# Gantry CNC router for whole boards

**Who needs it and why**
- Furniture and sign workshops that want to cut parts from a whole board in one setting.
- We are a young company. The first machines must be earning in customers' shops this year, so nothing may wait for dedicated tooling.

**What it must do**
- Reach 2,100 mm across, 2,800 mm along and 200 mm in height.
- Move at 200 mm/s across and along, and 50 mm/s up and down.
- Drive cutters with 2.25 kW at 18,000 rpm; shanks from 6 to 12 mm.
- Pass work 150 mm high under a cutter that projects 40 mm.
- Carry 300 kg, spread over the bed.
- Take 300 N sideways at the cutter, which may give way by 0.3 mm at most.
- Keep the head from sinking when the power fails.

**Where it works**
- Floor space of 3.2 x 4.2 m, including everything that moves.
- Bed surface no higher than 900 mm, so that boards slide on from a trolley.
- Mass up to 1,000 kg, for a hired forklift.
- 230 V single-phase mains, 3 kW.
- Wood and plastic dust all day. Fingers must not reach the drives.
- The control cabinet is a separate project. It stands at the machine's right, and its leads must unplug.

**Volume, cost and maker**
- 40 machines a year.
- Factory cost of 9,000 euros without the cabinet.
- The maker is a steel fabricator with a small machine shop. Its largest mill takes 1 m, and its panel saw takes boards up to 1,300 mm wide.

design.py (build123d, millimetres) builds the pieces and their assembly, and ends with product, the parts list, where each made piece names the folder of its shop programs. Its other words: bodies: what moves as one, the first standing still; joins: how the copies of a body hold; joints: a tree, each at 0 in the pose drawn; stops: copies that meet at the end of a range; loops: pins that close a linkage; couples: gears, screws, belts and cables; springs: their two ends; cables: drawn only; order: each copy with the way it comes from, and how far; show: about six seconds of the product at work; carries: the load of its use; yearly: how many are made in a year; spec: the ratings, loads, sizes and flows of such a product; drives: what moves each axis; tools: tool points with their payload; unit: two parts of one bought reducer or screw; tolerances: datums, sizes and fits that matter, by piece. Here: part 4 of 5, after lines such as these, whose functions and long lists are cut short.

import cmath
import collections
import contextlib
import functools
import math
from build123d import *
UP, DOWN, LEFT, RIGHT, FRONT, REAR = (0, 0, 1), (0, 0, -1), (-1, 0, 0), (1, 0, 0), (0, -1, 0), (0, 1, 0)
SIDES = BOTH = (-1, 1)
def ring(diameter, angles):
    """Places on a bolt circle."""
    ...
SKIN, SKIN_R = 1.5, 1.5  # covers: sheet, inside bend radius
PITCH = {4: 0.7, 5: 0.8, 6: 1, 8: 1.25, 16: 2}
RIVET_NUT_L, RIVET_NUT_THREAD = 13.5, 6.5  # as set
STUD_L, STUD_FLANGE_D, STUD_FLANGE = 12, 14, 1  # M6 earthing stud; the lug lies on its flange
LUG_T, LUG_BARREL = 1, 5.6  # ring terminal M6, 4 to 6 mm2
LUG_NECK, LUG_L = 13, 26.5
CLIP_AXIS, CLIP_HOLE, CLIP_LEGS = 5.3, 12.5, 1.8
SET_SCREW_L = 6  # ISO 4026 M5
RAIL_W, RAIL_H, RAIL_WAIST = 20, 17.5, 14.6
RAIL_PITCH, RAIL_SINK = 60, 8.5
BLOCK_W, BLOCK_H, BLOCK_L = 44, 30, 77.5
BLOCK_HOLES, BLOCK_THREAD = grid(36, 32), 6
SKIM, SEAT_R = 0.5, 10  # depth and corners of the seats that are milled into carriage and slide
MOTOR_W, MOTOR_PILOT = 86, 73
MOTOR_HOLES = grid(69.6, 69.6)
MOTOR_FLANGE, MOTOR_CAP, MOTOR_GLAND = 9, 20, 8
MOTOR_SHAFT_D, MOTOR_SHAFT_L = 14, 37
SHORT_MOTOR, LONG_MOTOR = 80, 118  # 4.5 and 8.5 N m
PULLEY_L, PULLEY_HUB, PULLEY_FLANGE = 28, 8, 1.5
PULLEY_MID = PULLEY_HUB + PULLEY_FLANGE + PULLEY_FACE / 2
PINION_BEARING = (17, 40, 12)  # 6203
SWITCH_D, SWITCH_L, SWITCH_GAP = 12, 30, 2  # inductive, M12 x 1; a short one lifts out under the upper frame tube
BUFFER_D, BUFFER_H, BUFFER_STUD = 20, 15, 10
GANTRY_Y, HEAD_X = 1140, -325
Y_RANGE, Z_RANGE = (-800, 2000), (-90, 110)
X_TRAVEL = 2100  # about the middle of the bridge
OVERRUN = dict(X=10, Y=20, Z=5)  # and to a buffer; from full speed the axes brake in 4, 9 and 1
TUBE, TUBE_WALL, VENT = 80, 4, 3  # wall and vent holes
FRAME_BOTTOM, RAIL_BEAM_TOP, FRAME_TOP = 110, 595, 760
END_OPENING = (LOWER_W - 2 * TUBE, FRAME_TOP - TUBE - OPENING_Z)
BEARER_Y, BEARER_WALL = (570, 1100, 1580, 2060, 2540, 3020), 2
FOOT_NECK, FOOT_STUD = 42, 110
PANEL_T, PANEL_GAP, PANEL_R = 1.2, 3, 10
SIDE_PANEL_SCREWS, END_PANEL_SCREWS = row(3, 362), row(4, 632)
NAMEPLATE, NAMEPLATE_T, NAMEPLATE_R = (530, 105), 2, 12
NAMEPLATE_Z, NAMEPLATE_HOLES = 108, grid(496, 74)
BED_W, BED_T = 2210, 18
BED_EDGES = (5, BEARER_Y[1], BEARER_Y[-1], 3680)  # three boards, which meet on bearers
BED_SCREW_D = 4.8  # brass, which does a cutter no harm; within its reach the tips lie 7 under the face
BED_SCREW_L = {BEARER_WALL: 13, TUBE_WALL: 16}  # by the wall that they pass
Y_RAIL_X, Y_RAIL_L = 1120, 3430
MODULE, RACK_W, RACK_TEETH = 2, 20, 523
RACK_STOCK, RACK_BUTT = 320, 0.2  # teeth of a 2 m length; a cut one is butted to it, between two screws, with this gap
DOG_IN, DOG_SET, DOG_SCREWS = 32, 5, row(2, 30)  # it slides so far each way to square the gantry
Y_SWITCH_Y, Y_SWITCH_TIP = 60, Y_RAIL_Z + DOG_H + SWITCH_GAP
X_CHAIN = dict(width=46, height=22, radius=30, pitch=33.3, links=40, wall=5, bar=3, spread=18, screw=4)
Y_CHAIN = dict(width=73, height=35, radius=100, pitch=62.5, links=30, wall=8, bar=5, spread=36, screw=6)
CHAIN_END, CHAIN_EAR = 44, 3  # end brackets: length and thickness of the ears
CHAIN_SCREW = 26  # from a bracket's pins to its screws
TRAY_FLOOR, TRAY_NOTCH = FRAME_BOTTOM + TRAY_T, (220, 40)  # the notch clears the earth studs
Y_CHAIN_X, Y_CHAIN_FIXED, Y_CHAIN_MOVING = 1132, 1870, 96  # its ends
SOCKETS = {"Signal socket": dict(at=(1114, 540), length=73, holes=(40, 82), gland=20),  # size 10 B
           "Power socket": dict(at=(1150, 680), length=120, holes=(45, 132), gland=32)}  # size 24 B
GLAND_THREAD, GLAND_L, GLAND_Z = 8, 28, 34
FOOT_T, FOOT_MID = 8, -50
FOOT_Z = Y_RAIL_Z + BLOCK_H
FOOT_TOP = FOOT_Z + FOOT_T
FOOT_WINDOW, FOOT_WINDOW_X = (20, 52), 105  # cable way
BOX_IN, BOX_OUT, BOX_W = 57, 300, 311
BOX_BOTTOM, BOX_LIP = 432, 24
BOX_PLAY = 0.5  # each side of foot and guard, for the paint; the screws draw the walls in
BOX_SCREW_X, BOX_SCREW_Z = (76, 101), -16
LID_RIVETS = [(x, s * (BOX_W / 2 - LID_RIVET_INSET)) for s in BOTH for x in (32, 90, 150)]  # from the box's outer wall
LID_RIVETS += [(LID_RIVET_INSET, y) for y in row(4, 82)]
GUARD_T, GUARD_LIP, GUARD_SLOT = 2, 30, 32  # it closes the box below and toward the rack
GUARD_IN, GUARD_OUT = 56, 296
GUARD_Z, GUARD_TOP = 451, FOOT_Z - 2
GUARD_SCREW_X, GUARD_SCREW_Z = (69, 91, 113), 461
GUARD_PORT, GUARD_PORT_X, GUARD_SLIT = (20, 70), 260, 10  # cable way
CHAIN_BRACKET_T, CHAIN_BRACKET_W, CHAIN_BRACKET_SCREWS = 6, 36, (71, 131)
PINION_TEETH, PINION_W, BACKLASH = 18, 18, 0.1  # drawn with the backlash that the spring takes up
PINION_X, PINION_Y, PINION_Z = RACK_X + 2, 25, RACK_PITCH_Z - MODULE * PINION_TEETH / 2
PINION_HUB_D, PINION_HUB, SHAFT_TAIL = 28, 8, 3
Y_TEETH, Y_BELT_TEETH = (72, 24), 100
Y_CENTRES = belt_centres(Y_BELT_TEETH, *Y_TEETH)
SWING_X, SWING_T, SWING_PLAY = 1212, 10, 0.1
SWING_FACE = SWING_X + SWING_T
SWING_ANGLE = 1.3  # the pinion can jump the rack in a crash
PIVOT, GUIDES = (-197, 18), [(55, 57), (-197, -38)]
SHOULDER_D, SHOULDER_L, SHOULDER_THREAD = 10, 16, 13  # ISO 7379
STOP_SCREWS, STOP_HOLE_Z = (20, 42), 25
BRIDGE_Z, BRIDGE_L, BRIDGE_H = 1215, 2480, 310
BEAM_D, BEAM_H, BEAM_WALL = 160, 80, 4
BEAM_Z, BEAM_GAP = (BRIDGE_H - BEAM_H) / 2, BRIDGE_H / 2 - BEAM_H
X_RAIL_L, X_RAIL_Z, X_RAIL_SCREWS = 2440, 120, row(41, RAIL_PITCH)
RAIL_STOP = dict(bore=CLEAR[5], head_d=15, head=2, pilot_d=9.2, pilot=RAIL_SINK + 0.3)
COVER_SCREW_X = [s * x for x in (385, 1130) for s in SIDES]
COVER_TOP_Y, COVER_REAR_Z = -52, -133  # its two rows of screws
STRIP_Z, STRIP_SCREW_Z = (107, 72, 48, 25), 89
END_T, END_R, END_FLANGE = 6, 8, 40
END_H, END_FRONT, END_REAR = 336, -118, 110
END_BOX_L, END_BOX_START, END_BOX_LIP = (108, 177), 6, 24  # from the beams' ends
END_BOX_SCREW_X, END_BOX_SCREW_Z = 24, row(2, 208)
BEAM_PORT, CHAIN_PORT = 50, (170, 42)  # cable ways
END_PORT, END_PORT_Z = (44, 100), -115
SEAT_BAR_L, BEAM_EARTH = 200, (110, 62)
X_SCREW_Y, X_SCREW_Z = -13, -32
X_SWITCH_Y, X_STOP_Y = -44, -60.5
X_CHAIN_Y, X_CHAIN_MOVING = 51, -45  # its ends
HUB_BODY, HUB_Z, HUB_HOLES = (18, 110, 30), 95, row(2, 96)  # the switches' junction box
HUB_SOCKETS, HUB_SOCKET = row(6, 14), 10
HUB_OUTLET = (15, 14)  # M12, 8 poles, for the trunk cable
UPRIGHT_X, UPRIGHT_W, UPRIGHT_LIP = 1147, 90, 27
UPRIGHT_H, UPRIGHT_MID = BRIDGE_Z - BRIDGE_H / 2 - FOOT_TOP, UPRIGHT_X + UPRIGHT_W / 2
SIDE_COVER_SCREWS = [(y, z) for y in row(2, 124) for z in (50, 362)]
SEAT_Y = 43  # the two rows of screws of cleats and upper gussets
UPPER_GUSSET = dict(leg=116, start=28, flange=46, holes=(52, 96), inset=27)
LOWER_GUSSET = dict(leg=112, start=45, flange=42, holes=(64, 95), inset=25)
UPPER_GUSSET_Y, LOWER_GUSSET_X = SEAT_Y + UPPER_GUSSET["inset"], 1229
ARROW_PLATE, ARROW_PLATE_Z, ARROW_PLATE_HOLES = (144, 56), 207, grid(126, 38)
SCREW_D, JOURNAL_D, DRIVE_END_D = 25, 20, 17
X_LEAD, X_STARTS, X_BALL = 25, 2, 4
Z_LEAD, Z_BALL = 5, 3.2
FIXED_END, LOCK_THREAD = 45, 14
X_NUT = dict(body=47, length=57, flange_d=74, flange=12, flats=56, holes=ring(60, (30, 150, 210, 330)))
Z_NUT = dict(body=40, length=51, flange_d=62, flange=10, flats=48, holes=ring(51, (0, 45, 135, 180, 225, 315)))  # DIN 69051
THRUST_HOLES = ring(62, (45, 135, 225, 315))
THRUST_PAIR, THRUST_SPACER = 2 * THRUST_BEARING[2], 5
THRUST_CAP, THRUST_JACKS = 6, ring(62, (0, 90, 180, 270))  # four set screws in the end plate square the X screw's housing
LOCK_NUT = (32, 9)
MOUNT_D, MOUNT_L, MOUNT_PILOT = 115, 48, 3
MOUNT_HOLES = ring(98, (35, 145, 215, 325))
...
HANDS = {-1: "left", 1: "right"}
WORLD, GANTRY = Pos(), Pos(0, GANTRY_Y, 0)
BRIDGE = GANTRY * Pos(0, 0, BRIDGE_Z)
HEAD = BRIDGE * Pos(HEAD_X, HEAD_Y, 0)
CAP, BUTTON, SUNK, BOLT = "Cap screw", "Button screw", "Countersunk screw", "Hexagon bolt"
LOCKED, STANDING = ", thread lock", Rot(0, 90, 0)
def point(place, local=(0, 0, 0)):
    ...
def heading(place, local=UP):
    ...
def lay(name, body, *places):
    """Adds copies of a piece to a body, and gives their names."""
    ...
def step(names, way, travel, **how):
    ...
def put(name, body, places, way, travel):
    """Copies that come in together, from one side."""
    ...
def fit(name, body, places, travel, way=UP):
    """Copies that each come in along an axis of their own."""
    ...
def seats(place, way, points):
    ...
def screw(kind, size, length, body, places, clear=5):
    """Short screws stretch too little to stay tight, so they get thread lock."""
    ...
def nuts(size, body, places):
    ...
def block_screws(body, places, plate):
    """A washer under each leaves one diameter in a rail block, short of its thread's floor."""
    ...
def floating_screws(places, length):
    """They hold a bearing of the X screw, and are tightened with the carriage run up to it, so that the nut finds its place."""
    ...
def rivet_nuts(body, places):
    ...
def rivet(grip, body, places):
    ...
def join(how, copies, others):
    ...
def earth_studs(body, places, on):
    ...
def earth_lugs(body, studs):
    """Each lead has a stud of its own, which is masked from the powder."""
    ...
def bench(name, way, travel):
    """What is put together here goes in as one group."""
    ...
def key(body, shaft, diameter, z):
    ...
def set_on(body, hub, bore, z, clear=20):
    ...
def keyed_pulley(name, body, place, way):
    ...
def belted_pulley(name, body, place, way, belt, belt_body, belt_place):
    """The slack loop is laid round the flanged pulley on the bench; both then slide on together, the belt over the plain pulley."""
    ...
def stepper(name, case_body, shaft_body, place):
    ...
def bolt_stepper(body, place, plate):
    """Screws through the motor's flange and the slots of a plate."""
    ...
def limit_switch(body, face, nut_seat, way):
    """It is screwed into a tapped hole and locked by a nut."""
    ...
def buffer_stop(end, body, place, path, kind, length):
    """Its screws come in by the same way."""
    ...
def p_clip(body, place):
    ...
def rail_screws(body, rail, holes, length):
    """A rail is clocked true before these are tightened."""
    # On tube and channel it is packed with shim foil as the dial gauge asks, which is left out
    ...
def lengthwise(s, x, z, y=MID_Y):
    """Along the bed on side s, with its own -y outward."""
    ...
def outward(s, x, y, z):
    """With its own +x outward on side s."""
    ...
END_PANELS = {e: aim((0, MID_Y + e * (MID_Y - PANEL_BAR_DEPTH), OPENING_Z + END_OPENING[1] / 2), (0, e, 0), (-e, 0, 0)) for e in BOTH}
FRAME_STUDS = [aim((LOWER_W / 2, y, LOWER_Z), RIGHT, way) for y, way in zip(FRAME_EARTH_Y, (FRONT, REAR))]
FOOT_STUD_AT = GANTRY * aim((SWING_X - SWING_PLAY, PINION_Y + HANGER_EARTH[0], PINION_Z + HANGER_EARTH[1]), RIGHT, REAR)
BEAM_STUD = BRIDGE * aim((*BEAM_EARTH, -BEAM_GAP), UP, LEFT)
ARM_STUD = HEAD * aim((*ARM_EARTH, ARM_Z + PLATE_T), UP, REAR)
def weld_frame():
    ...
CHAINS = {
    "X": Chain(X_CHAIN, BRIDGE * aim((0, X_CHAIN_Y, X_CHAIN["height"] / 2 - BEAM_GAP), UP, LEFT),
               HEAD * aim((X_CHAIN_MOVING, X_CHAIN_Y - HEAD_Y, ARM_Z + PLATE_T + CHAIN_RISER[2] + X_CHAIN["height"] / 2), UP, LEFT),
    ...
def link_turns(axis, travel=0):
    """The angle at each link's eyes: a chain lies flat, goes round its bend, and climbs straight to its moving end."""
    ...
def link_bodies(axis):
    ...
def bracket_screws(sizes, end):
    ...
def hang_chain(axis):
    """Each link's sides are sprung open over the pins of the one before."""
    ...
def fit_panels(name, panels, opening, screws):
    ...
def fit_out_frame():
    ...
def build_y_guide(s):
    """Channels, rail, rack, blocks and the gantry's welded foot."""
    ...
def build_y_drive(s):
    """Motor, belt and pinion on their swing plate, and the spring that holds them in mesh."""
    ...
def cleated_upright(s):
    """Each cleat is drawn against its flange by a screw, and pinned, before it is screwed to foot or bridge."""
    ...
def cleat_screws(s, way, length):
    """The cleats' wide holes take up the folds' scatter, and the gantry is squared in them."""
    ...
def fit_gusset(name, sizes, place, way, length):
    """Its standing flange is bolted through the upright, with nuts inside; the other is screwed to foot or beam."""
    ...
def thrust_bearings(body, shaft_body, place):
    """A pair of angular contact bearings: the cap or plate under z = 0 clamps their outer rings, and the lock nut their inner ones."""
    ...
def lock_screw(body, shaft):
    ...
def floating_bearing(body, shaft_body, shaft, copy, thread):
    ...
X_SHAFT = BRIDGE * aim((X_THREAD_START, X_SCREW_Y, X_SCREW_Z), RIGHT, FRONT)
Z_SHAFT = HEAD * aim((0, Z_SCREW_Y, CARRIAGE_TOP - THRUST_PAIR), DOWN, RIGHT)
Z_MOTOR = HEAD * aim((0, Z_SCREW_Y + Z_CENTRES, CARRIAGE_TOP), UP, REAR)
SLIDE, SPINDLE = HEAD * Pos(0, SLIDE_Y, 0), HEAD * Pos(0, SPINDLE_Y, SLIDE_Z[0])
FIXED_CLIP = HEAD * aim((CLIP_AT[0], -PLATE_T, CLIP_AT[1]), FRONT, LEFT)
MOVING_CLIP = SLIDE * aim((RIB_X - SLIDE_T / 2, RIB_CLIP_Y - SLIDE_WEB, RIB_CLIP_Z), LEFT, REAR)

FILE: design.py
COVER_NUTS = seats(BRIDGE, UP, [(x, COVER_TOP_Y, BRIDGE_H / 2) for x in COVER_SCREW_X]) + seats(BRIDGE, REAR,
        [(x, BEAM_D / 2, COVER_REAR_Z) for x in COVER_SCREW_X])


def beam_with_bar(name, level):
    with bench(name.lower(), UP, 120):
        beam = put(name, "gantry", [BRIDGE * Pos(0, 0, level * BEAM_Z)], UP, 10)
        join("weld", beam, put("Rail bar", "gantry",
                               [BRIDGE * aim((0, BEAM_WALL - BEAM_D / 2, level * X_RAIL_Z), REAR, RIGHT)], LEFT, BRIDGE_L))
    return beam


def raise_bridge():
    for s in SIDES:
        cleated_upright(s)
        cleat_screws(s, UP, 16)
        fit_gusset("Lower gusset", LOWER_GUSSET,
                   GANTRY * aim((s * LOWER_GUSSET_X, -BEAM_D / 2, FOOT_TOP), (-s, 0, 0), FRONT if s > 0 else UP), FRONT, 12)
    with bench("bridge", UP, 80):
        lower = beam_with_bar("Lower beam", -1)
        for s in SIDES:
            join("weld", lower, put("Seat bar", "gantry", [BRIDGE * outward(s, SEAT_BAR_X, e * SEAT_Y, BEAM_WALL - BRIDGE_H / 2)
                                                           for e in BOTH], (s, 0, 0), SEAT_BAR_L + 20))
        earth_studs("gantry", [BEAM_STUD], lower)
        upper = beam_with_bar("Upper beam", 1)
        left, right = [put(f"{HANDS[s].title()} end plate", "gantry", [BRIDGE * Pos(s * BRIDGE_L / 2, 0, 0)], (s, 0, 0), 30) for s in SIDES]
        join("weld", lower + upper, left + right)
        join("snap", lower, put("Round grommet", "gantry",
                                [BRIDGE * Pos(s * UPRIGHT_MID, 0, (BEAM_WALL - BRIDGE_H) / 2) for s in SIDES], DOWN, 15))
        join("snap", lower, put("Round grommet", "gantry", [BRIDGE * Pos(*CHAIN_PORT, -BEAM_GAP - BEAM_WALL / 2)], UP, 15))
        join("snap", right, put("End grommet", "gantry", [BRIDGE * Pos(END_FACE - END_T / 2, 0, END_PORT_Z) * STANDING], RIGHT, 15))
        rivet_nuts("gantry", seats(BRIDGE, FRONT, [(x, -BEAM_D / 2, level * STRIP_SCREW_Z) for level in BOTH for x in COVER_SCREW_X])
                   + COVER_NUTS)
        rivet_nuts("gantry", seats(BRIDGE, UP, [(s * (X_STOP + x), X_STOP_Y, -BEAM_GAP) for s in SIDES for x in STOP_SCREWS]))
    for s in SIDES:
        cleat_screws(s, DOWN, 20)
        for e in BOTH:
            fit_gusset("Upper gusset", UPPER_GUSSET,
                       BRIDGE * aim((s * UPRIGHT_X, e * UPPER_GUSSET_Y, -BRIDGE_H / 2), (0, -e, 0), (-s, 0, 0) if e == s else DOWN),
                       (0, e, 0), 16)


def fit_x_guides():
    for s in SIDES:
        switch = BRIDGE * Pos(s * X_SWITCH_X, X_SWITCH_Y, 0)
        limit_switch("gantry", switch * aim((0, 0, X_SWITCH_TIP), DOWN), switch * Pos(0, 0, -BEAM_GAP), UP)
    for level, holes in zip(BOTH, (X_RAIL_SCREWS[1:], X_RAIL_SCREWS)):
        strip = BRIDGE * Pos(0, -BEAM_D / 2, 0) * Rot(0, 90 - 90 * level, 0)
        rail = BRIDGE * aim((0, -BEAM_D / 2, level * X_RAIL_Z), FRONT, RIGHT)
        put("Slot strip", "gantry", [strip], FRONT, 60)
        screw(BUTTON, 6, 16, "gantry", seats(strip, FRONT, [(x, -SKIN, STRIP_SCREW_Z) for x in COVER_SCREW_X]))
        with bench(f"{'upper' if level > 0 else 'lower'} X guide", FRONT, 60):
            put("X rail", "gantry", [rail], UP, 10)
            blocks = [put("Rail block", "carriage", [HEAD * aim((s * BLOCK_X, BLOCK_H - SKIM, level * X_RAIL_Z), FRONT, (s, 0, 0))],
                          LEFT, 1100)[0] for s in SIDES[::-1]]
        rail_screws("gantry", rail, [x for x in holes if abs(x - HEAD_X) > HEAD_W / 2 + 20], 20)
        rail_screws("gantry", rail, [x for x in holes if abs(x - HEAD_X) <= HEAD_W / 2 + 20], 20)
        BENCHES[-1][-1]["aside"] = {block: [2 * HEAD_W, 0, 0] for block in blocks}
    stop = BRIDGE * aim((X_RAIL_SCREWS[0], RAIL_SINK - RAIL_H - BEAM_D / 2 - RAIL_STOP["head"] - RAIL_STOP["pilot"], -X_RAIL_Z), REAR)
    put("Rail stop", "gantry", [stop], FRONT, 25)
    screw(CAP, 5, 30, "gantry", [stop * aim((0, 0, 0), DOWN)])


def build_carriage():
    arm = HEAD * Pos(0, 0, ARM_Z)
    tail = HEAD * Pos(0, Z_SCREW_Y, TAIL_TOP)
    switch = HEAD * Pos(Z_SWITCH[0], 0, Z_SWITCH[1])
    with bench("carriage plate", FRONT, 60):
        plate = put("Carriage plate", "carriage", [HEAD], UP, 10)
        port = HEAD * aim((MOTOR_PORT_AT[0], -PLATE_T / 2, MOTOR_PORT_AT[1]), REAR)
        join("snap", plate, put("Port grommet", "carriage", [port], REAR, 20))
        join("glue", plate, put("Edge trim", "carriage", [HEAD * aim((CARRIAGE_W / 2, -PLATE_T / 2, CABLE_NOTCH_Z), REAR, UP)], RIGHT, 35))
        put("Tail block", "carriage", [tail], FRONT, 20)
        screw(CAP, 8, 30, "carriage", seats(HEAD, REAR, CARRIAGE_TAIL_SCREWS))
        put("Wave washer", "carriage", [tail * Pos(0, 0, -TAIL_SEAT)], UP, 25)
        BUFFERS["Z", -1] = fit("Rubber buffer", "carriage", [tail * Pos(s * Z_STOP_X, 0, 0) for s in SIDES], 15)[0]
        limit_switch("carriage", switch * aim((0, Z_SWITCH_TIP, 0), REAR), switch * aim((0, 0, 0), REAR), REAR)
    block_screws("carriage", seats(HEAD, FRONT, [(x, -PLATE_T, z) for x, z in X_BLOCK_SCREWS]), PLATE_T - SKIM)
    with bench("nut arm", REAR, 220):
        earth_studs("carriage", [ARM_STUD], put("Nut arm", "carriage", [arm], UP, 10))
        earth_lugs("carriage", [ARM_STUD])
        put("X nut housing", "carriage", [BRIDGE * Pos(HEAD_X, X_SCREW_Y, X_SCREW_Z)], DOWN, 20)
        screw(CAP, 6, 25, "carriage", seats(arm, UP, at_z(PLATE_T, ARM_HOUSING_SCREWS)))
        put("Chain riser", "carriage", [arm * Pos(X_CHAIN_MOVING + CHAIN_SCREW, X_CHAIN_Y - HEAD_Y, PLATE_T)], UP, 20)
        put("X chain moving end", "carriage", [CHAINS["X"].moving], UP, 20)
        screw(CAP, X_CHAIN["screw"], 30, "carriage", bracket_screws(X_CHAIN, CHAINS["X"].moving), 25)
        screw(BUTTON, 5, 8, "carriage", [p_clip("carriage", arm * outward(s, s * x, y, PLATE_T)) for x, y, s in ARM_CLIPS.values()])
    screw(SUNK, 6, 25, "carriage", seats(arm, FRONT, [(x, -PLATE_T, PLATE_T / 2) for x in ARM_SCREWS]))
    put("X chain fixed end", "gantry", [CHAINS["X"].fixed], REAR, 60)
    screw(BUTTON, X_CHAIN["screw"], 8, "gantry", bracket_screws(X_CHAIN, CHAINS["X"].fixed), 25)
    earth_lugs("gantry", [BEAM_STUD, FOOT_STUD_AT])
    for s in SIDES:
        riser = HEAD * aim((s * BLOCK_X, RISER_Y, Z_RAIL_MID), FRONT, UP)
        put("Rail riser", "carriage", [riser], FRONT, 30)
        put("Z rail", "carriage", [riser * Pos(0, 0, RISER_H)], FRONT, 30)
        rail_screws("carriage", riser * Pos(0, 0, RISER_H), Z_RAIL_SCREWS, 50)
        for z, nipple in zip(Z_BLOCK_Z, (DOWN, UP)):
            put("Rail block", "slide", [HEAD * aim((s * BLOCK_X, RISER_Y - RISER_H, z), FRONT, nipple)], UP, 360)


def fit_x_drive():
    thrust, mount = X_SHAFT * aim((0, 0, 0), DOWN, RIGHT), BRIDGE * aim((END_FACE, X_SCREW_Y, X_SCREW_Z), RIGHT, REAR)
    nut_seat = BRIDGE * aim((HEAD_X + X_HOUSING_L / 2, X_SCREW_Y, X_SCREW_Z), LEFT, REAR)
    motor = mount * aim((0, 0, MOUNT_L), DOWN, LEFT)
    with bench("X thrust bearing", LEFT, 60):
        thrust_bearings("gantry", "X screw", thrust)
        fit("Thrust cap", "gantry", [thrust * Pos(0, 0, -THRUST_CAP)], 20, DOWN)
    floating_screws(seats(thrust, DOWN, at_z(-THRUST_CAP - END_T, THRUST_HOLES)), 25)
    screw("Set screw", 5, SET_SCREW_L, "gantry", seats(thrust, DOWN, at_z(-THRUST_CAP - SET_SCREW_L, THRUST_JACKS)))
    shaft = lay("X ball screw", "X screw", X_SHAFT)
    step(shaft + lay("X ball nut", "carriage", nut_seat), RIGHT, 2620)
    screw(CAP, 6, 25, "carriage", seats(nut_seat, DOWN, at_z(-X_NUT["flange"], X_NUT["holes"])))
    lock_screw("X screw", X_SHAFT)
    floating_bearing("gantry", "X screw", X_SHAFT, shaft, X_THREAD)
    key("X screw", X_SHAFT, DRIVE_END_D, X_KEY_Z)
    coupling = X_SHAFT * Pos(0, 0, COUPLING_X - X_THREAD_START)
    put("Jaw coupling", "X screw", [coupling], RIGHT, 70)
    set_on("X screw", coupling, *COUPLING_SCREWS[0], 12)
    put("Motor mount", "gantry", [mount], RIGHT, 90)
    floating_screws(seats(mount, DOWN, at_z(-END_T, MOUNT_HOLES)), 20)
    with bench("X motor", RIGHT, 50):
        stepper("X motor", "gantry", "X screw", motor)
    screw(CAP, 6, 25, "gantry", seats(motor, DOWN, at_z(-MOTOR_FLANGE, MOTOR_HOLES)))
    set_on("X screw", coupling, *COUPLING_SCREWS[1], 60)
    box = BRIDGE * aim((END_FACE, 0, HUB_Z), RIGHT, REAR)
    put("Junction box", "gantry", [box], RIGHT, 60)
    screw(CAP, 4, 25, "gantry", seats(box, UP, [(x, 0, HUB_BODY[0]) for x in HUB_HOLES]))
    for s in SIDES:  # from behind, over the screw
        buffer_stop(("X", s), "gantry", BRIDGE * outward(s, X_STOP, X_STOP_Y, -BEAM_GAP), [[0, 0, BEAM_GAP + 5], [0, 200, 0]], BOLT, 50)


def fit_z_drive():
    """It is built whole on the bench, where the lock nut is tightened before the top plate covers it."""
    housing = HEAD * Pos(0, Z_SCREW_Y, Z_HOUSING_TOP)
    top = HEAD * Pos(0, 0, CARRIAGE_TOP)
    thrust = Z_SHAFT * Pos(0, 0, -THRUST_PAIR)
    nut_seat = housing * aim((0, 0, 0), DOWN, RIGHT)
    wheel = Z_SHAFT * Pos(0, 0, -FIXED_END - PULLEY_L)
    with bench("Z drive", UP, 520):
        shaft = lay("Z ball screw", "Z screw", Z_SHAFT)
        step(shaft + lay("Z ball nut", "slide", nut_seat), UP, 10)
        put("Z nut housing", "slide", [housing], DOWN, 200)
        screw(CAP, 6, 20, "slide", seats(nut_seat, DOWN, at_z(-Z_NUT["flange"], Z_NUT["holes"])))
        floating_bearing("carriage", "Z screw", Z_SHAFT, shaft, Z_THREAD)
        with bench("Z thrust bearing", UP, 90):
            thrust_bearings("carriage", "Z screw", thrust)
        lock_screw("Z screw", Z_SHAFT)
        with bench("Z top plate", UP, 150):
            put("Top plate", "carriage", [top], UP, 20)
            put("Knee", "carriage", [top * Pos(s * KNEE_X, -PLATE_T, 0) for s in SIDES], DOWN, 20)
            screw(CAP, 8, 30, "carriage", seats(top, UP, at_z(PLATE_T, TOP_KNEE_SCREWS)))
            with bench("Z motor", DOWN, 50):
                stepper("Z motor", "carriage", "Z rotor", Z_MOTOR)
                keyed_pulley("Z motor pulley", "Z rotor", Z_MOTOR * Pos(0, 0, MOTOR_SHAFT_L - PULLEY_L), UP)
            bolt_stepper("carriage", Z_MOTOR, PLATE_T)
        screw(BUTTON, 6, 25, "carriage", seats(thrust, DOWN, at_z(-PLATE_T, THRUST_HOLES)))
        key("Z screw", Z_SHAFT, DRIVE_END_D, Z_KEY_Z)
        belted_pulley("Z screw pulley", "Z screw", wheel, UP, "Z belt", "carriage", wheel * aim((0, 0, PULLEY_MID), UP, FRONT))
    screw(CAP, 6, 25, "carriage", seats(top, UP, [(x, -PLATE_T / 2, PLATE_T) for x in TOP_PLATE_SCREWS]))
    screw(CAP, 8, 30, "carriage", seats(HEAD, REAR, CARRIAGE_KNEE_SCREWS))
    buffer_stop(("Z", 1), "carriage", HEAD * aim((Z_STOP_X, -PLATE_T, Z_STOP), FRONT, UP), [[0, -60, 0]], CAP, 45)
    screw(BUTTON, 5, 8, "carriage", [p_clip("carriage", FIXED_CLIP)])
    put("Belt cover", "carriage", [top * Pos(0, 0, PLATE_T)], UP, 60)
    screw(BUTTON, 5, 8, "carriage", seats(top, UP, at_z(PLATE_T + SKIN, BELT_COVER_SCREWS)))


def fit_spindle():
    with bench("spindle slide", FRONT, 80):
        channel = put("Spindle slide", "slide", [SLIDE], UP, 10)
        join("weld", channel, put("Slide rib", "slide", [SLIDE * Pos(s * RIB_X, -SLIDE_WEB, 0) for s in SIDES], FRONT, 20))
        with bench("spindle", FRONT, 80):
            step(lay("Spindle", "slide", SPINDLE) + lay("Spindle shaft", "spindle", SPINDLE), UP, 10)
            put("Collet", "spindle", [SPINDLE], DOWN, 40)
            put("Collet nut", "spindle", [SPINDLE], DOWN, 25)
        screw(BUTTON, 8, 16, "slide", seats(SLIDE, REAR, [(x, SKIM, z) for x, z in SLIDE_SPINDLE_SCREWS]))
    block_screws("slide", seats(SLIDE, FRONT, [(x, -SLIDE_WEB, z) for x, z in Z_BLOCK_SCREWS]), SLIDE_WEB)
    screw(CAP, 8, 20, "slide", seats(SLIDE, FRONT, [(x, -SLIDE_WEB, z) for x, z in SLIDE_HOUSING_SCREWS]))
    eye = p_clip("slide", MOVING_CLIP)
    screw(CAP, 5, 16, "slide", [eye * aim((0, 0, -CLIP_LEGS - SLIDE_T), DOWN)])
    nuts(5, "slide", [eye])

def close_drive_box(s):
    hand = HANDS[s]
    box = GANTRY * lengthwise(s, Y_RAIL_X + BOX_OUT, BOX_BOTTOM, FOOT_MID)
    floor = GANTRY * Pos(s * Y_RAIL_X, FOOT_MID, GUARD_Z)
    with bench(f"{hand} drive box", (s, 0, 0), 340):
        put("Drive box", "gantry", [box], UP, 10)
        put("Drive box lid", "gantry", [box * Pos(0, 0, BOX_H)], UP, 20)
        rivet(2 * SKIN, "gantry", seats(box, UP, [(x, y, BOX_H + SKIN) for y, x in LID_RIVETS]))
    screw(BUTTON, 8, 10, "gantry",
          [GANTRY * aim((s * (Y_RAIL_X + x), FOOT_MID + e * BOX_W / 2, FOOT_Z + BOX_SCREW_Z), (0, e, 0))
           for e in BOTH for x in BOX_SCREW_X])
    screws = [floor * aim((s * x, e * BOX_W / 2, GUARD_SCREW_Z - GUARD_Z), (0, e, 0)) for e in BOTH for x in GUARD_SCREW_X]
    with bench(f"{hand} belt guard", DOWN, 200):
        guard = put(f"{hand.title()} belt guard", "gantry", [floor], UP, 10)
        cup = GANTRY * outward(s, Y_RAIL_X + GUARD_IN, PINION_Y, PINION_Z)
        join("weld", guard, put("Pinion guard", "gantry", [cup], (-s, 0, 0), 30))
        join("press", guard, fit("Clinch nut M4", "gantry", [at * aim((0, 0, -SKIN - BOX_PLAY - GUARD_T), DOWN) for at in screws], 10))
        if s > 0:
            join("snap", guard, put("Guard grommet", "gantry", [floor * Pos(GUARD_PORT_X, -FOOT_MID, GUARD_T / 2)], DOWN, 15))
            put("Chain bracket", "gantry", [floor * Pos(0, CHAIN_BRACKET_Y, -CHAIN_BRACKET_T)], DOWN, 20)
            screw(BUTTON, 6, 8, "gantry", seats(floor, UP, [(x, CHAIN_BRACKET_Y, GUARD_T) for x in CHAIN_BRACKET_SCREWS]))
    screw(BUTTON, 4, 6, "gantry", screws)
    if s > 0:
        put("Y chain moving end", "gantry", [CHAINS["Y"].moving], DOWN, 20)
        screw(BUTTON, 6, 12, "gantry", bracket_screws(Y_CHAIN, CHAINS["Y"].moving), 35)


def close_gantry():
    for s in SIDES:
        close_drive_box(s)
    for axis in CHAINS:
        hang_chain(axis)
    put("Bridge cover", "gantry", [BRIDGE], REAR, 180)
    screw(BUTTON, 6, 16, "gantry", [at * Pos(0, 0, SKIN) for at in COVER_NUTS])
    for s, length in zip(SIDES, END_BOX_L):
        upright, middle = GANTRY * outward(s, UPRIGHT_X, 0, FOOT_TOP), (END_FRONT + END_REAR) / 2
        put(f"{HANDS[s].title()} end box", "gantry", [BRIDGE * lengthwise(s, BRIDGE_L / 2 + length, -END_H / 2, middle)], (s, 0, 0), 200)
        screw(BUTTON, 6, 10, "gantry", [BRIDGE * aim((s * (BRIDGE_L / 2 + END_BOX_SCREW_X), middle + e * END_BOX_W / 2, z), (0, e, 0))
                                        for e in BOTH for z in END_BOX_SCREW_Z])
        fit("Upright cover", "gantry", [upright * Pos(UPRIGHT_W, 0, 0)], 20, RIGHT)
        screw(BUTTON, 4, 6, "gantry", seats(upright, RIGHT, [(UPRIGHT_W + SKIN, y, z) for y, z in SIDE_COVER_SCREWS]))
        arrows = upright * aim((0, 0, ARROW_PLATE_Z), LEFT, FRONT)
        fit("Arrow plate", "gantry", [arrows], 20)
        screw(BUTTON, 4, 6, "gantry", seats(arrows, UP, at_z(SKIN, ARROW_PLATE_HOLES)))
    put("Rear box", "carriage", [HEAD * Pos(0, REAR_BOX_D, REAR_BOX_BOTTOM) * Rot(0, 0, 180)], REAR, 130)
    with bench("shroud", FRONT, 260):
        shroud = [HEAD * Pos(0, -SHROUD_D, SHROUD_BOTTOM)]
        join("weld", put("Shroud", "carriage", shroud, UP, 10), put("Shroud side", "carriage", shroud, RIGHT, 30))
        put("Backing plate", "carriage", [HEAD * aim((0, SKIN - SHROUD_D, BACKING_Z), REAR, LEFT)], REAR, 20)
        rivet(2 * SKIN, "carriage", seats(HEAD, FRONT, [(x, -SHROUD_D, BACKING_Z + z) for x, z in BACKING_RIVETS]))
        put("Head grille", "carriage", [HEAD * Pos(0, GRILLE_Y, HEAD_TOP)], UP, 20)
        rivet(2 * SKIN, "carriage", seats(HEAD, UP, [(x, y - SHROUD_D, HEAD_TOP + SKIN) for s in SIDES for x, y in GRILLE_RIVETS[s]]))
    screw(BUTTON, 6, 12, "carriage",
          [HEAD * aim((s * HEAD_W / 2, -PLATE_T / 2, z), (s, 0, 0)) for s in SIDES for z in (*SHROUD_SCREW_Z, TOP_SCREW_Z)])


def close_base():
    for name, start in zip(("Front board", "Middle board", "Rear board"), BED_EDGES):
        put(name, "base", [Pos(0, start, FRAME_TOP)], UP, 30)
    for walled, travel in ((BEARER_WALL, 680), (TUBE_WALL, 120)):
        fit(f"Brass screw {BED_SCREW_D}x{BED_SCREW_L[walled]}", "base",
            seats(WORLD, DOWN, [(x, y, FRAME_TOP - wall) for x, y, wall in BED_SCREWS if wall == walled]), travel)
    for name, end in (("Front panel", -1), ("Rear panel", 1)):
        fit_panels(name, [END_PANELS[end]], END_OPENING, END_PANEL_SCREWS)
    badge = END_PANELS[-1] * Pos(0, NAMEPLATE_Z, PANEL_T)
    fit("Nameplate", "base", [badge], 20)
    rivet(PANEL_T + NAMEPLATE_T, "base", seats(badge, UP, at_z(NAMEPLATE_T, NAMEPLATE_HOLES)))


weld_frame()
fit_out_frame()
for side in SIDES:
    build_y_guide(side)
    build_y_drive(side)
raise_bridge()
fit_x_guides()
build_carriage()
fit_x_drive()
fit_z_drive()
fit_spindle()
close_gantry()
close_base()


# ======== Cables

MOTOR_D, HEAD_D, TRUNK_D, LEAD_D = 8, 6, 7, 4
# Each cable's lane: x in the Y chain, y in the upright.
RUNS = {"right Y": (23.5, 26), "X": (14.8, 17), "spindle": (6.1, 7.5), "Z": (-2.6, -2), "left Y": (-11.3, -11),
        "switches": (-19.5, -19.5), "earth": (-26, -26)}
GLAND_LANES = dict(zip(("right Y", "X", "spindle", "Z", "left Y", "earth"), ring(17, (0, 62, -62, 124, -124, 180))))
HEAD_RUNS = {"switch": (35.5, 90.4), "Z": (44, ARM_CLIPS["Z"][0]), "spindle": (53, ARM_CLIPS["spindle"][0]),
             "earth": (BEAM_EARTH[1], ARM_EARTH[0])}  # y in the X chain, x in the head
LEAD_Y = {"Z": 37, "left Y": 28, "right Y": 7, "trunk": RUNS["switches"][1], "left X": -26.5, "right X": -36}  # in the lower beam
RISE_X, WINDOW_X, BOX_RUN_Z = Y_RAIL_X + GUARD_PORT_X, Y_RAIL_X + FOOT_WINDOW_X, 600
BEAM_RUN_Z, LEAD_RUN_Z, HEAD_RUN = BRIDGE_Z - 120, BRIDGE_Z - 105, (-32, ARM_Z + PLATE_T + CLIP_AXIS)
X_RUN_Z, Y_RUN_Z = [[end.position.Z for end in (CHAINS[axis].fixed, CHAINS[axis].moving)] for axis in "XY"]
Y_GLAND = (SWING_FACE + SHORT_MOTOR - MOTOR_CAP / 2, PINION_Y - Y_CENTRES + MOTOR_W / 2 + MOTOR_GLAND, PINION_Z)


def cable(d, *lengths, finish="black rubber"):
    return {"d": d, "finish": finish, "through": [p for length in lengths for p in length]}


def run(body, frame, d, *corners):
    """Straight lengths, with bends of a little over three diameters between them."""
    corners, radius = [Vector(c) for c in corners], 3.05 * d
    ways = [(b - a).normalized() for a, b in zip(corners, corners[1:])]
    points = [(corners[0], ways[0])]
    for corner, before, after in zip(corners[1:], ways, ways[1:]):
        half = math.radians(before.get_angle(after)) / 2
        lead = max(radius * math.tan(half), 4)
        middle = [(corner + (after - before).normalized() * lead * math.tan(half / 2), (before + after).normalized())] if half > 0.5 else []
        points += [(corner - before * lead, before), *middle, (corner + after * lead, after)]
    return [[body, point(frame, at), heading(frame, way)] for at, way in [*points, (corners[-1], ways[-1])]]


def through_chain(axis, lane):
    """From link to link, between their cross bars."""
    middle = (CHAINS[axis].sizes["pitch"] / 2, lane, 0)
    return [[body, point(at, middle), heading(at, RIGHT)] for body, at in zip(link_bodies(axis), PLACES[f"{axis} chain link"])]


def y_loop(x):
    return through_chain("Y", Y_CHAIN_X - x)


def x_loop(y):
    return through_chain("X", X_CHAIN_Y - y)


def in_gland(name, x=0, z=0):
    sizes = SOCKETS[name]
    return Vector(sizes["at"][0] + x, sizes["at"][1] + sizes["length"] / 2 - GLAND_THREAD, TRAY_FLOOR + GLAND_Z + z)


def lug_end(stud, beyond=0):
    return Vector(point(stud, (LUG_L + beyond, 0, STUD_FLANGE + LUG_BARREL / 2)))


def to_gantry(name, d, start, *onward):
    """Along the tray, through the Y chain and up through the right drive box's floor."""
    x, y = Y_CHAIN_X + RUNS[name][0], RUNS[name][1]
    return (run("base", WORLD, d, start, start + (0, 80, 0), (x, start.Y + 300, Y_RUN_Z[0]), (x, Y_CHAIN_FIXED - CHAIN_SCREW, Y_RUN_Z[0]))
            + y_loop(x) + run("gantry", GANTRY, d, (x, Y_CHAIN_MOVING - CHAIN_SCREW, Y_RUN_Z[1]), (x, y, Y_RUN_Z[1]),
                              (RISE_X, y, Y_RUN_Z[1]), *onward))


def from_socket(name, d, *onward):
    return to_gantry(name, d, in_gland("Power socket", *GLAND_LANES[name]) if name in GLAND_LANES else in_gland("Signal socket"), *onward)


def upright_way(s, y, top):
    """Through the foot's window, up the upright and into the lower beam."""
    return [(s * WINDOW_X, y, BOX_RUN_Z), (s * WINDOW_X, y, FOOT_TOP + 80), (s * UPRIGHT_MID, y, FOOT_TOP + UPRIGHT_H - 80),
            (s * UPRIGHT_MID, y, top)]


def to_bridge(name, d, *onward, top=BEAM_RUN_Z):
    y = RUNS[name][1]
    return from_socket(name, d, (RISE_X, y, BOX_RUN_Z), *upright_way(1, y, top), *onward)


def chain_port(name, z):
    """Out of the lower beam, to the X chain's fixed end."""
    y, level = HEAD_RUNS[name][0], BRIDGE_Z - BEAM_GAP - BEAM_WALL / 2
    return [(CHAIN_PORT[0] + level - z, y, z), (CHAIN_PORT[0] + level - X_RUN_Z[0], y, X_RUN_Z[0]), (CHAIN_SCREW, y, X_RUN_Z[0])]


def to_head(name, d, *onward):
    """Through the X chain, down to the nut arm's wing, and along it toward the bridge's slot and the carriage's notch."""
    (lane, x), high, low = HEAD_RUNS[name], X_RUN_Z[1] - BRIDGE_Z, HEAD_RUN[1]
    y = lane - HEAD_Y
    return x_loop(lane) + run("carriage", HEAD, d, (X_CHAIN_MOVING + CHAIN_SCREW, y, high), (10, y, high), (65, y, low), (x, y, low),
                              *onward)


def head_cable(name, d, *onward):
    y, (lane, x) = RUNS[name][1], HEAD_RUNS[name]
    return (to_bridge(name, d, (900, y, BEAM_RUN_Z), (600, lane, BEAM_RUN_Z), *chain_port(name, BEAM_RUN_Z))
            + to_head(name, d, (x, *HEAD_RUN), *onward))


def junction_way(name):
    """From a switch's socket under the junction box, or the trunk's outlet on it, round the X motor and in through the end plate."""
    k = list(LEAD_Y).index(name)
    x = END_FACE + MOUNT_L + 16 + 9 * k
    if name == "trunk":
        y, level = 0, BRIDGE_Z + HUB_Z
        start = [(END_FACE + HUB_BODY[0] + HUB_OUTLET[1], y, level)]
    else:
        low = BRIDGE_Z + HUB_Z - HUB_BODY[2] / 2 - HUB_SOCKET
        y, level = HUB_SOCKETS[-1 - k], low - 25
        start = [(END_FACE + HUB_BODY[0] / 2, y, z) for z in (low, level)]
    return [*start, (x, y, level), (x, 66, level), (x, 66, LEAD_RUN_Z), (x, LEAD_Y[name], LEAD_RUN_Z)]


def lead(name, *onward):
    return run("gantry", GANTRY, LEAD_D, *junction_way(name), *onward)


def y_switch_way(s):
    """Down the upright, out through its cover, round its back and under the upper frame tube."""
    y, low, tail = LEAD_Y["right Y"], FOOT_TOP + 4, Y_SWITCH_TIP + SWITCH_L
    top, foot, outside, behind = UPRIGHT_MID + 12, WINDOW_X + 8, UPRIGHT_X + UPRIGHT_W + 20, BEAM_D / 2 + 12
    inside = [(top, y, LEAD_RUN_Z), (top, y, FOOT_TOP + UPRIGHT_H - 80), (foot, y, FOOT_TOP + 80), (foot, y, low), (outside, y, low)]
    around = [(outside, behind, low), (UPRIGHT_X + 20, behind, low), (UPRIGHT_X - 20, behind, tail + 14)]
    switch = [(Y_RAIL_X - DOG_IN, Y_SWITCH_Y, tail + 14), (Y_RAIL_X - DOG_IN, Y_SWITCH_Y, tail)]
    return [(s * x, y, z) for x, y, z in inside + around + switch]


def x_switch_way(s, y):
    x, tail = s * X_SWITCH_X, BRIDGE_Z + X_SWITCH_TIP - SWITCH_L
    return [(x + 100, y, LEAD_RUN_Z), (x + 40, X_SWITCH_Y, tail - 20), (x, X_SWITCH_Y, tail - 20), (x, X_SWITCH_Y, tail)]


def spindle_cable():
    """Between its clips on carriage and slide it stands in an arch of ten diameters' radius, which rolls as the slide moves."""
    fixed, moving = [(clip * Pos(0, 0, CLIP_AXIS)).position - HEAD.position for clip in (FIXED_CLIP, MOVING_CLIP)]
    plug = Vector(0, SPINDLE_Y, SLIDE_Z[0] + SPINDLE_TOP + SPINDLE_PLUG[1] - 3)
    half = Vector(moving.X - fixed.X, moving.Y - fixed.Y) / 2
    centre, rise = fixed + half + (0, 0, CLIP_RISE), Vector(0, 0, half.length)
    arch = [["carriage", point(HEAD, centre - half * math.cos(a) + rise * math.sin(a)),
             heading(HEAD, (half * math.sin(a) + rise * math.cos(a)).normalized())] for a in map(math.radians, range(0, 181, 45))]
    return (head_cable("spindle", HEAD_D, fixed - (0, 0, 25), fixed) + arch
            + run("slide", HEAD, HEAD_D, moving, moving - (0, 0, 25), plug + (0, 0, 25), plug))


def earth_leads():
    """Socket to frame, frame to gantry, bridge to carriage."""
    inlet, frame, lane = in_gland("Power socket", *GLAND_LANES["earth"]), lug_end(FRAME_STUDS[0]), RUNS["earth"][1]
    foot, (y, x), z = lug_end(FOOT_STUD_AT) - GANTRY.position, HEAD_RUNS["earth"], X_RUN_Z[1] - BRIDGE_Z
    over = [(X_CHAIN_MOVING + CHAIN_SCREW, y - HEAD_Y, z), (x, y - HEAD_Y, z), (x, 130, z)]  # it crosses over the other cables
    leads = [run("base", WORLD, LEAD_D, inlet, inlet + (0, 70, 0), (frame.X, inlet.Y + 70, frame.Z), frame),
             to_gantry("earth", LEAD_D, lug_end(FRAME_STUDS[1]), (RISE_X, lane, foot.Z), (foot.X, lane, foot.Z), foot),
             run("gantry", WORLD, LEAD_D, lug_end(BEAM_STUD), lug_end(BEAM_STUD, 12), (CHAIN_END, GANTRY_Y + y, X_RUN_Z[0]),
                 (CHAIN_SCREW, GANTRY_Y + y, X_RUN_Z[0])) + x_loop(y)
             + run("carriage", HEAD, LEAD_D, *over, *[lug_end(ARM_STUD, beyond) - HEAD.position for beyond in (20, 0)])]
    return [cable(LEAD_D, way, finish="#9acd32 plastic") for way in leads]


def cables():
    x_gland = (END_FACE + MOUNT_L + LONG_MOTOR - MOTOR_CAP / 2, X_SCREW_Y, BRIDGE_Z + X_SCREW_Z - MOTOR_W / 2 - MOTOR_GLAND)
    z_gland = (MOTOR_W / 2 + MOTOR_GLAND, Z_SCREW_Y + Z_CENTRES, CARRIAGE_TOP - LONG_MOTOR + MOTOR_CAP / 2)
    (port_x, port_z), (front, low), rail_top = MOTOR_PORT_AT, HEAD_RUN, Z_RAIL_MID + Z_RAIL_L / 2
    lead_x = HEAD_RUNS["switch"][1]
    left, right, across = RUNS["left Y"][1], RUNS["right Y"][1], RUNS["X"][1]
    return [
        cable(HEAD_D, spindle_cable()),
        cable(HEAD_D, head_cable("Z", HEAD_D, (port_x + 10, front + 10, rail_top - 15), (port_x + 3, front, z_gland[2]),
                                 (port_x + 3, *z_gland[1:]), z_gland)),
        cable(MOTOR_D, to_bridge("X", MOTOR_D, (END_FACE + 20, across, BEAM_RUN_Z), (x_gland[0] - 50, X_SCREW_Y, BEAM_RUN_Z),
                                 (*x_gland[:2], BEAM_RUN_Z), x_gland)),
        cable(MOTOR_D, from_socket("right Y", MOTOR_D, (RISE_X, right, PINION_Z), (Y_GLAND[0], right, PINION_Z), Y_GLAND)),
        cable(MOTOR_D, to_bridge("left Y", MOTOR_D, *upright_way(-1, left, BEAM_RUN_Z)[::-1], (-Y_GLAND[0], left, BOX_RUN_Z),
                                 (-Y_GLAND[0], left, PINION_Z), (-Y_GLAND[0], *Y_GLAND[1:]))),
        cable(TRUNK_D, to_bridge("switches", TRUNK_D, *junction_way("trunk")[::-1], top=LEAD_RUN_Z), finish="grey plastic"),
        cable(LEAD_D, lead("right Y", *y_switch_way(1)), finish="grey plastic"),
        cable(LEAD_D, lead("left Y", (-900, LEAD_Y["left Y"], LEAD_RUN_Z), (-1100, LEAD_Y["right Y"], LEAD_RUN_Z), *y_switch_way(-1)),
              finish="grey plastic"),
        *[cable(LEAD_D, lead(f"{HANDS[s]} X", *x_switch_way(s, LEAD_Y[f"{HANDS[s]} X"]))) for s in SIDES],
        cable(LEAD_D, lead("Z", *chain_port("switch", LEAD_RUN_Z)),
              to_head("switch", LEAD_D, (lead_x, 45, low), (lead_x + 3, 20, low), (lead_x + 3, front, low),
                      (lead_x + 3, front, rail_top - 5), (port_x - 6, front, port_z), (port_x - 6, 20, port_z),
                      (port_x - 6, 20, port_z - 42), (Z_SWITCH[0], 60, port_z - 42), (Z_SWITCH[0], 60, Z_SWITCH[1]),
                      (Z_SWITCH[0], Z_SWITCH_TIP + SWITCH_L, Z_SWITCH[1]))),
        *earth_leads(),
    ]


# ======== The product

DARK, YELLOW, ZINC = "#3b3f47 paint", "#f2a900 paint", "zinc steel"
STEEL, SHEET, ALUMINIUM = "mild steel S235", "steel DC01", "aluminium 6061-T6"
MADE = [
    (STEEL, DARK, ["Lower long tube", "Right lower tube", "Lower end tube", "Upper long tube", "Right upper tube", "Upper end tube",
                   "Corner post", "Side post", "Rail beam", "Channel bar", "Bed bearer", "Cross tie", "Bearer prop", "Foot bush",
                   "Side panel bar", "End panel bar", "Rail channel", "Foot plate", "Foot cheek", "Buffer tab", "Drive hanger",
                   "Spring bracket", "Stop block", "Chain bracket", "Cleat", "Lower beam", "Upper beam", "Rail bar", "Seat bar",
                   "Left end plate", "Right end plate", "Carriage plate", "Top plate", "Nut arm"]),
    (STEEL, YELLOW, ["Upright", "Upper gusset", "Lower gusset", "Spindle slide", "Slide rib"]),
    (SHEET, DARK, ["Nameplate", "Chain tray", "Drive box", "Drive box lid", "Left belt guard", "Right belt guard", "Arrow plate",
                   "Belt cover", "Shroud", "Shroud side", "Head grille", "Pinion guard", "Joint cover"]),
    (SHEET, YELLOW, ["Side panel", "Front panel", "Rear panel", "Upright cover", "Left end box", "Right end box", "Bridge cover",
                     "Slot strip", "Backing plate", "Rear box"]),
    (STEEL, "blackened steel", ["Swing plate", "Pinion housing", "Thrust housing", "Thrust cap", "Pulley spacer", "Bearing spacer",
                                "Thrust spacer", "Spring cup", "Switch dog"]),
    (STEEL, ZINC, ["Rail stop"]),
    ("brass C360", "brass", ["Swing washer"]),
    ("steel C45", "blackened steel", ["Pinion shaft"]),
    ("spring steel", "spring steel", ["Mesh spring"]),
    (ALUMINIUM, "aluminium", ["Motor mount", "X nut housing", "Z nut housing", "Tail block", "Rail riser", "Knee", "Chain riser"]),
    ("MDF", "MDF", ["Front board"]),
    ("plywood", "plywood", ["Rear board"]),
]
STANDARDS = {CAP: "ISO4762", BUTTON: "ISO7380", SUNK: "ISO10642", BOLT: "ISO4017", "Set screw": "ISO4026", "Nut": "ISO4032",
             "Clinch nut": "CLINCH", "Washer": "ISO7089"}


def bought(as_sold, material, finish, grams=None, threads=None, **more):
    return {"bought": as_sold, "material": material, "finish": finish, **({"grams": grams} if grams else {}),
            **({"threads": threads} if threads else {}), **more}


def thread(male, d, pitch, start, end):
    return {"male": male, "d": d, "pitch": pitch, "from": list(start), "to": list(end)}


def male(d, pitch, start, end):
    return [thread(True, d, pitch, (0, 0, start), (0, 0, end))]


def female(d, pitch, start, end):
    return [thread(False, d, pitch, (0, 0, start), (0, 0, end))]


def tapped(size, depth, way, points):
    return [thread(False, size, PITCH[size], p, Vector(p) + Vector(way) * depth) for p in points]


def bought_rail(length):
    return bought(f"profile rail 20, {length} long", "bearing steel", "ground steel", round(2.21 * length))


def bought_pulley(teeth, bore, hub, flanged):
    return bought(f"timing pulley HTD 5M, {teeth} teeth, 15 mm belt, {'two' if flanged else 'no'} flanges, bore {bore}, keyway",
                  "aluminium 6061", "aluminium", threads=tapped(5, (hub - bore) / 2, LEFT, [(-bore / 2, 0, PULLEY_HUB / 2)]))


def bought_stepper(name, length, torque, grams):
    as_sold = f"NEMA 34 stepper motor, 86 x {length}, keyed shaft 14, {torque} N m, 48 V 6 A, keyed plug"
    return {name: bought(as_sold, "laminated steel", "black paint", grams - 50),
            name + " shaft": bought(as_sold, "stainless steel 303", "ground steel", 50)}


def bought_ball_screw(axis, lead, length, load):
    as_sold = f"ball screw and nut 25 x {lead}, thread {length} long, {load} kN"
    return {f"{axis} ball screw": bought(as_sold, "bearing steel", "bright steel",
                                         threads=male(JOURNAL_D, 1, -FIXED_END, LOCK_THREAD - FIXED_END)),
            f"{axis} ball nut": bought(as_sold, "bearing steel", "grey steel")}


def bought_socket(name, as_sold, grams):
    end, gland = SOCKETS[name]["length"] / 2, SOCKETS[name]["gland"]
    entry = thread(False, gland, 1.5, (0, end, GLAND_Z), (0, end - GLAND_THREAD - 1.5, GLAND_Z))
    return {name: bought(as_sold, "die-cast aluminium", "grey paint", grams, [entry]),
            f"Cable gland M{gland}": bought(f"cable gland M{gland} x 1.5 with strain relief, its seal pierced for each cable",
                                            "nickel-plated brass", "chrome", threads=male(gland, 1.5, 0, -GLAND_THREAD))}


def bought_chain(axis, width, height, radius, pitch, links, wall, bar, **_):
    as_sold = f"drag chain {height - 2 * bar} x {width - 2 * wall}, R{radius}, {links} links of {pitch}, with end brackets"
    return {f"{axis} chain {part}": bought(as_sold, "PA6", "black plastic") for part in ("link", "fixed end", "moving end")}


def bought_grommet(hole, plate):
    return bought(f"split rubber grommet, slot {hole[0]} x {hole[1]}, plate {plate}", "rubber EPDM", "black rubber")


CLIP_UNIT, LUG_UNIT = "P-clip 6 mm, band 12 wide, rubber-lined steel, M5", "crimp ring terminal M6, yellow, 4-6 mm2"
SPINDLE_UNIT = "air-cooled spindle motor 2.25 kW 230 V 8 A, 18000 rpm, 1.2 N m, ER20"
BOUGHT = {
    **{name: {"bought": f"{STANDARDS[kind]} {size}", "finish": ZINC} for name in PLACES
       for kind, _, size in [name.removesuffix(LOCKED).rpartition(" ")] if kind in STANDARDS and not size.isalpha()},
    **{name: bought(f"blind rivet 4 x {6 if grip <= 3 else 8}, dome, aluminium", "aluminium AlMg3.5", "aluminium", 0.6, set=True)
       for name in PLACES if name.startswith("Blind rivet") for grip in [float(name.split()[-1])]},
    **{f"Bearing {size} {part} ring": {"bought": f"BEARING {size}"} for size in (6203, 6004) for part in ("inner", "outer")},
    **{f"Bearing 7204 {part} ring": bought("angular contact ball bearing 7204 B 2RS, 20 x 47 x 14", "bearing steel", "ground steel", grams)
       for part, grams in (("inner", 35), ("outer", 70))},
    "Thin nut M12": {"bought": "ISO4035 M12x1"},
    "Wide washer M6": bought("heavy washer DIN 7349 M6, 17 x 3, zinc steel", "mild steel", ZINC, 4.6),
    **{f"Brass screw {BED_SCREW_D}x{length}": bought(f"pan head wood screw {BED_SCREW_D} x {length}, cross recess, brass", "brass", "brass",
                                                     threads=male(BED_SCREW_D, -1.6, 0, -length)) for length in BED_SCREW_L.values()},
    "Shim ring": bought("shim ring DIN 988 37 x 47 x 0.5", "mild steel", "bright steel"),
    "Round grommet": bought(f"open rubber grommet, hole {BEAM_PORT}, plate {BEAM_WALL}", "rubber EPDM", "black rubber"),
    "Port grommet": bought(f"open rubber grommet, hole {MOTOR_PORT}, plate {PLATE_T}", "rubber EPDM", "black rubber"),
    "Foot grommet": bought_grommet(FOOT_WINDOW, FOOT_T), "Guard grommet": bought_grommet(GUARD_PORT, GUARD_T),
    "End grommet": bought_grommet(END_PORT, END_T),
    "Edge trim": bought(f"rubber U edge trim for plate {PLATE_T}, cut to length", "rubber EPDM", "black rubber"),
    "Clip band": bought(CLIP_UNIT, "zinc steel", ZINC, 4.9), "Clip liner": bought(CLIP_UNIT, "rubber", "black rubber", 0.9),
    "Rivet nut M6": bought("blind rivet nut M6, small countersunk head, sheet 3-5.5, steel", "zinc steel", ZINC, 4.2,
                           female(6, 1, RIVET_NUT_THREAD - RIVET_NUT_L, -RIVET_NUT_L), set=True),
    "Weld stud": bought("earthing weld stud M6 x 12, wide flange 14, steel 4.8, copper plated", STEEL, "copper plated steel",
                        threads=male(6, 1, 2, STUD_L)),
    "Earth lug": bought(LUG_UNIT, "copper, tinned", "tin", 1.9), "Lug sleeve": bought(LUG_UNIT, "pvc", "yellow plastic", 0.2),
    "Spring washer": bought("spring lock washer M6, DIN 127 B, 6.1 x 11.8 x 1.6", "spring steel", ZINC),
    "Wave washer": bought("wave spring washer for bearing 6004, 41.6 x 35 x 0.5, 75 N", "spring steel", "bright steel", flexible=True),
    "Shoulder screw": bought("shoulder screw 10 x 16, M8, ISO 7379, 12.9, thread lock", "alloy steel 12.9", "blackened steel", 24,
                             male(8, 1.25, -2.8, -SHOULDER_THREAD)),
    "Spring pin": bought("slotted spring pin ISO 8752 6 x 12", "spring steel", "oiled spring steel"),
    "Parallel key": bought("parallel key DIN6885 A 5 x 5 x 20", "steel C45", "bright steel"),
    "Bore circlip 40": bought("bore circlip DIN 472 40 x 1.75", "spring steel", "blackened spring steel"),
    "Shaft circlip 17": bought("shaft circlip DIN 471 17 x 1", "spring steel", "blackened spring steel"),
    "Shaft circlip 20": bought("shaft circlip DIN 471 20 x 1.2", "spring steel", "blackened spring steel"),
    "Lock nut M20": bought("self-locking bearing nut M20 x 1", "steel C45", "blackened steel",
                           threads=female(JOURNAL_D, 1, 0, LOCK_NUT[1])),
    "Levelling foot": bought("levelling foot M16 x 110, base 84, 800 kg", "zinc steel", "chrome", 600,
                             male(16, 2, FOOT_NECK, FOOT_NECK + FOOT_STUD)),
    "Rubber buffer": bought("rubber buffer 20 x 15, stud M6 x 10", "rubber, 55 shore a", "black rubber", 12, male(6, 1, 0, -BUFFER_STUD)),
    "Y rail": bought_rail(Y_RAIL_L), "X rail": bought_rail(X_RAIL_L), "Z rail": bought_rail(Z_RAIL_L),
    "Rail block": bought("profile rail carriage 20, preloaded, with wipers, 17.8 kN", "bearing steel", "ground steel", 300,
                         tapped(5, BLOCK_THREAD, DOWN, at_z(BLOCK_H, BLOCK_HOLES))),
    **{f"{hand} rack": bought(f"gear rack module 2, 20 x 20, two butted lengths of {RACK_STOCK} and {RACK_TEETH - RACK_STOCK} teeth, "
                              f"drilled for M5 from the {hand.lower()}", "steel C45", "grey steel") for hand in ("Left", "Right")},
    "Pinion": bought(f"spur gear module {MODULE}, {PINION_TEETH} teeth, hardened, with hub, bore {PINION_BEARING[0]}, keyway", "steel C45",
                     "blackened steel",
                     threads=tapped(5, (PINION_HUB_D - PINION_BEARING[0]) / 2, LEFT, [(-PINION_BEARING[0] / 2, 0, PINION_SET_Z)])),
    **bought_stepper("Y motor", SHORT_MOTOR, 4.5, 2300),
    **bought_stepper("X motor", LONG_MOTOR, 8.5, 3700),
    **bought_stepper("Z motor", LONG_MOTOR, 8.5, 3700),
    **bought_ball_screw("X", X_LEAD, X_THREAD, 16.6), **bought_ball_screw("Z", Z_LEAD, Z_THREAD, 16.9),
    **{name: bought_pulley(*sizes) for name, sizes in PULLEYS.items()},
    **{f"{axis} belt": bought(f"timing belt HTD 5M, 5 mm pitch, 15 wide, endless, {teeth} teeth", "rubber", "black rubber")
       for axis, teeth in (("Y", Y_BELT_TEETH), ("Z", Z_BELT_TEETH))},

    "Jaw coupling": bought("jaw coupling 40 x 50, bores 17 and 14, keyways, 17 N m", "aluminium 6061", "aluminium",
                           threads=[t for bore, z in COUPLING_SCREWS
                                    for t in tapped(5, (COUPLING_D - bore) / 2, LEFT, [(-bore / 2, 0, z)])]),
    "Spindle": bought(SPINDLE_UNIT, "aluminium 6063", "aluminium", 5400,
                      tapped(8, 14, FRONT, [(x, SPINDLE_BODY[1] / 2, z) for x, z in SPINDLE_HOLES])),
    "Spindle shaft": bought(SPINDLE_UNIT, "alloy steel", "ground steel", 260, male(SPINDLE_SHAFT_D, 1, SPINDLE_TIP + 3, SPINDLE_TIP + 20)),
    "Collet": bought("collet ER20, 8 mm, ISO 15488", "spring steel", "ground steel"),
    "Collet nut": bought("collet nut ER20 slim, M24 x 1", "alloy steel", "blackened steel",
                         threads=female(SPINDLE_SHAFT_D, 1, SPINDLE_TIP + 3, SPINDLE_TIP - 1 + COLLET_NUT[1])),
    "Limit switch": bought("inductive home and limit switch M12 x 1, 30 long, factor 1, 4 mm, 24 V, normally closed",
                           "nickel-plated brass", "chrome", 22, male(SWITCH_D, 1, 0, SWITCH_L - 4)),
    "Junction box": bought("sensor junction box, 6 x M8 sockets and an M12 outlet of 8 poles, 24 V 2 A", "PBT", "black plastic", 90),
    **bought_socket("Power socket", "heavy-duty power inlet socket, surface housing 24 B, 24 poles and earth, 400 V 16 A, keyed", 380),
    **bought_socket("Signal socket", "heavy-duty signal socket, surface housing 10 B, 10 poles, 24 V, keyed", 260),
    **bought_chain("X", **X_CHAIN), **bought_chain("Y", **Y_CHAIN),
    # It is wider than the saw takes, so the timber merchant cuts it; its pilot holes are drilled through the bearers.
    "Middle board": bought(f"large-format plywood {BED_T}, cut to {BED_W} x {BED_EDGES[2] - BED_EDGES[1]}", "plywood", "plywood"),
}


def hinge(body, on, place, way=UP, **more):
    return {"name": body, "type": "hinge", "on": on, "moves": body, "at": point(place), "axis": list(way), **more}


def y_axle(s, y=0, z=0):
    return GANTRY * Pos(s * SWING_X, PINION_Y + y, PINION_Z + z)


def y_joints(s):
    hand = HANDS[s]
    return [hinge(f"{hand} swing", "gantry", y_axle(s, *PIVOT), LEFT, range=[0, SWING_ANGLE]),
            hinge(f"{hand} pinion", f"{hand} swing", y_axle(s), RIGHT),
            hinge(f"{hand} rotor", f"{hand} swing", y_axle(s, -Y_CENTRES), RIGHT)]


def y_couples(s, k):
    hand = HANDS[s]
    return [{"follows": f"{hand} pinion", "drive": "Y", "ratio": 360 / (math.pi * MODULE * PINION_TEETH),
             "between": [f"Pinion-{k}", f"{hand.title()} rack-1"]},
            {"follows": f"{hand} rotor", "drive": f"{hand} pinion", "between": [f"Y motor pulley-{k}", f"Pinion pulley-{k}"],
             "belt": f"Y belt-{k}"}]


def link_joints(axis):
    chain, bodies = CHAINS[axis], link_bodies(axis)
    return [hinge(body, on, place, heading(chain.fixed, FRONT), range=[-turn, chain_swing(chain.sizes) - turn], limp=True)
            for body, on, place, turn in zip(bodies, [chain.bodies[0], *bodies], PLACES[f"{axis} chain link"], link_turns(axis))]


def with_chains(pose):
    return {**pose, **{body: round(turn - drawn, 3) for axis in CHAINS
                       for body, turn, drawn in zip(link_bodies(axis), link_turns(axis, pose[axis]), link_turns(axis))}}


def toolpath(*moves):
    steps, start, last = [], dict(X=0, Y=0, Z=0, spindle=0), {}
    for target, seconds in moves:
        end = {**start, **target}
        count = max(1, *[math.ceil(3 * abs(end[axis] - start[axis]) / chain.sizes["pitch"]) for axis, chain in CHAINS.items()])
        for k in range(1, count + 1):
            pose = with_chains({joint: round(at + (end[joint] - at) * k / count, 2) for joint, at in start.items()})
            steps.append({"move": {joint: at for joint, at in pose.items() if at != last.get(joint)}, "seconds": seconds / count,
                          "steady": True})
            last = pose
        start = end
    return steps


X_STOPS = [s * (X_TRAVEL / 2 + OVERRUN["X"]) - HEAD_X for s in SIDES]
Z_STOPS = [end + s * OVERRUN["Z"] for s, end in zip(BOTH, Z_RANGE)]


def bearing_seat(face, z):
    """An H7 bore on the z axis, true to the face that the piece is screwed down on."""
    return {"general": "ISO 2768-mK", "datums": [list(face)], "features": [{"at": [0, 0, z], "size": "H7", "position": 0.05, "ra": 1.6}]}


def copies(name, piece):
    return [place * piece for place in PLACES[name]]


if __name__ == "__main__":
    assembly = Compound(children=[
        *copies("Lower end tube", make_lower_end_tube()),  # Lower end tube
        *copies("Lower long tube", make_lower_long_tube()),  # Lower long tube
        *copies("Right lower tube", make_right_lower_tube()),  # Right lower tube
        *copies("Cross tie", make_cross_tie()),  # Cross tie
        *copies("Foot bush", make_foot_bush()),  # Foot bush
        *copies("Side post", make_side_post()),  # Side post
        *copies("Corner post", make_corner_post()),  # Corner post
        *copies("Rail beam", make_rail_beam()),  # Rail beam
        *copies("Channel bar", make_channel_bar()),  # Channel bar
        *copies("Joint cover", make_joint_cover()),  # Joint cover
        *copies("Bearer prop", make_bearer_prop()),  # Bearer prop
        *copies("Upper end tube", make_upper_end_tube()),  # Upper end tube
        *copies("Upper long tube", make_upper_long_tube()),  # Upper long tube
        *copies("Right upper tube", make_right_upper_tube()),  # Right upper tube
        *copies("Bed bearer", make_bed_bearer()),  # Bed bearer
        *copies("End panel bar", make_end_panel_bar()),  # End panel bar
        *copies("Side panel bar", make_side_panel_bar()),  # Side panel bar
        *copies("Weld stud", make_weld_stud()),  # Weld stud
        *copies("Side panel", make_side_panel()),  # Side panel
        *copies("Earth lug", make_earth_lug()),  # Earth lug
        *copies("Lug sleeve", make_lug_sleeve()),  # Lug sleeve
        *copies("Chain tray", make_chain_tray()),  # Chain tray
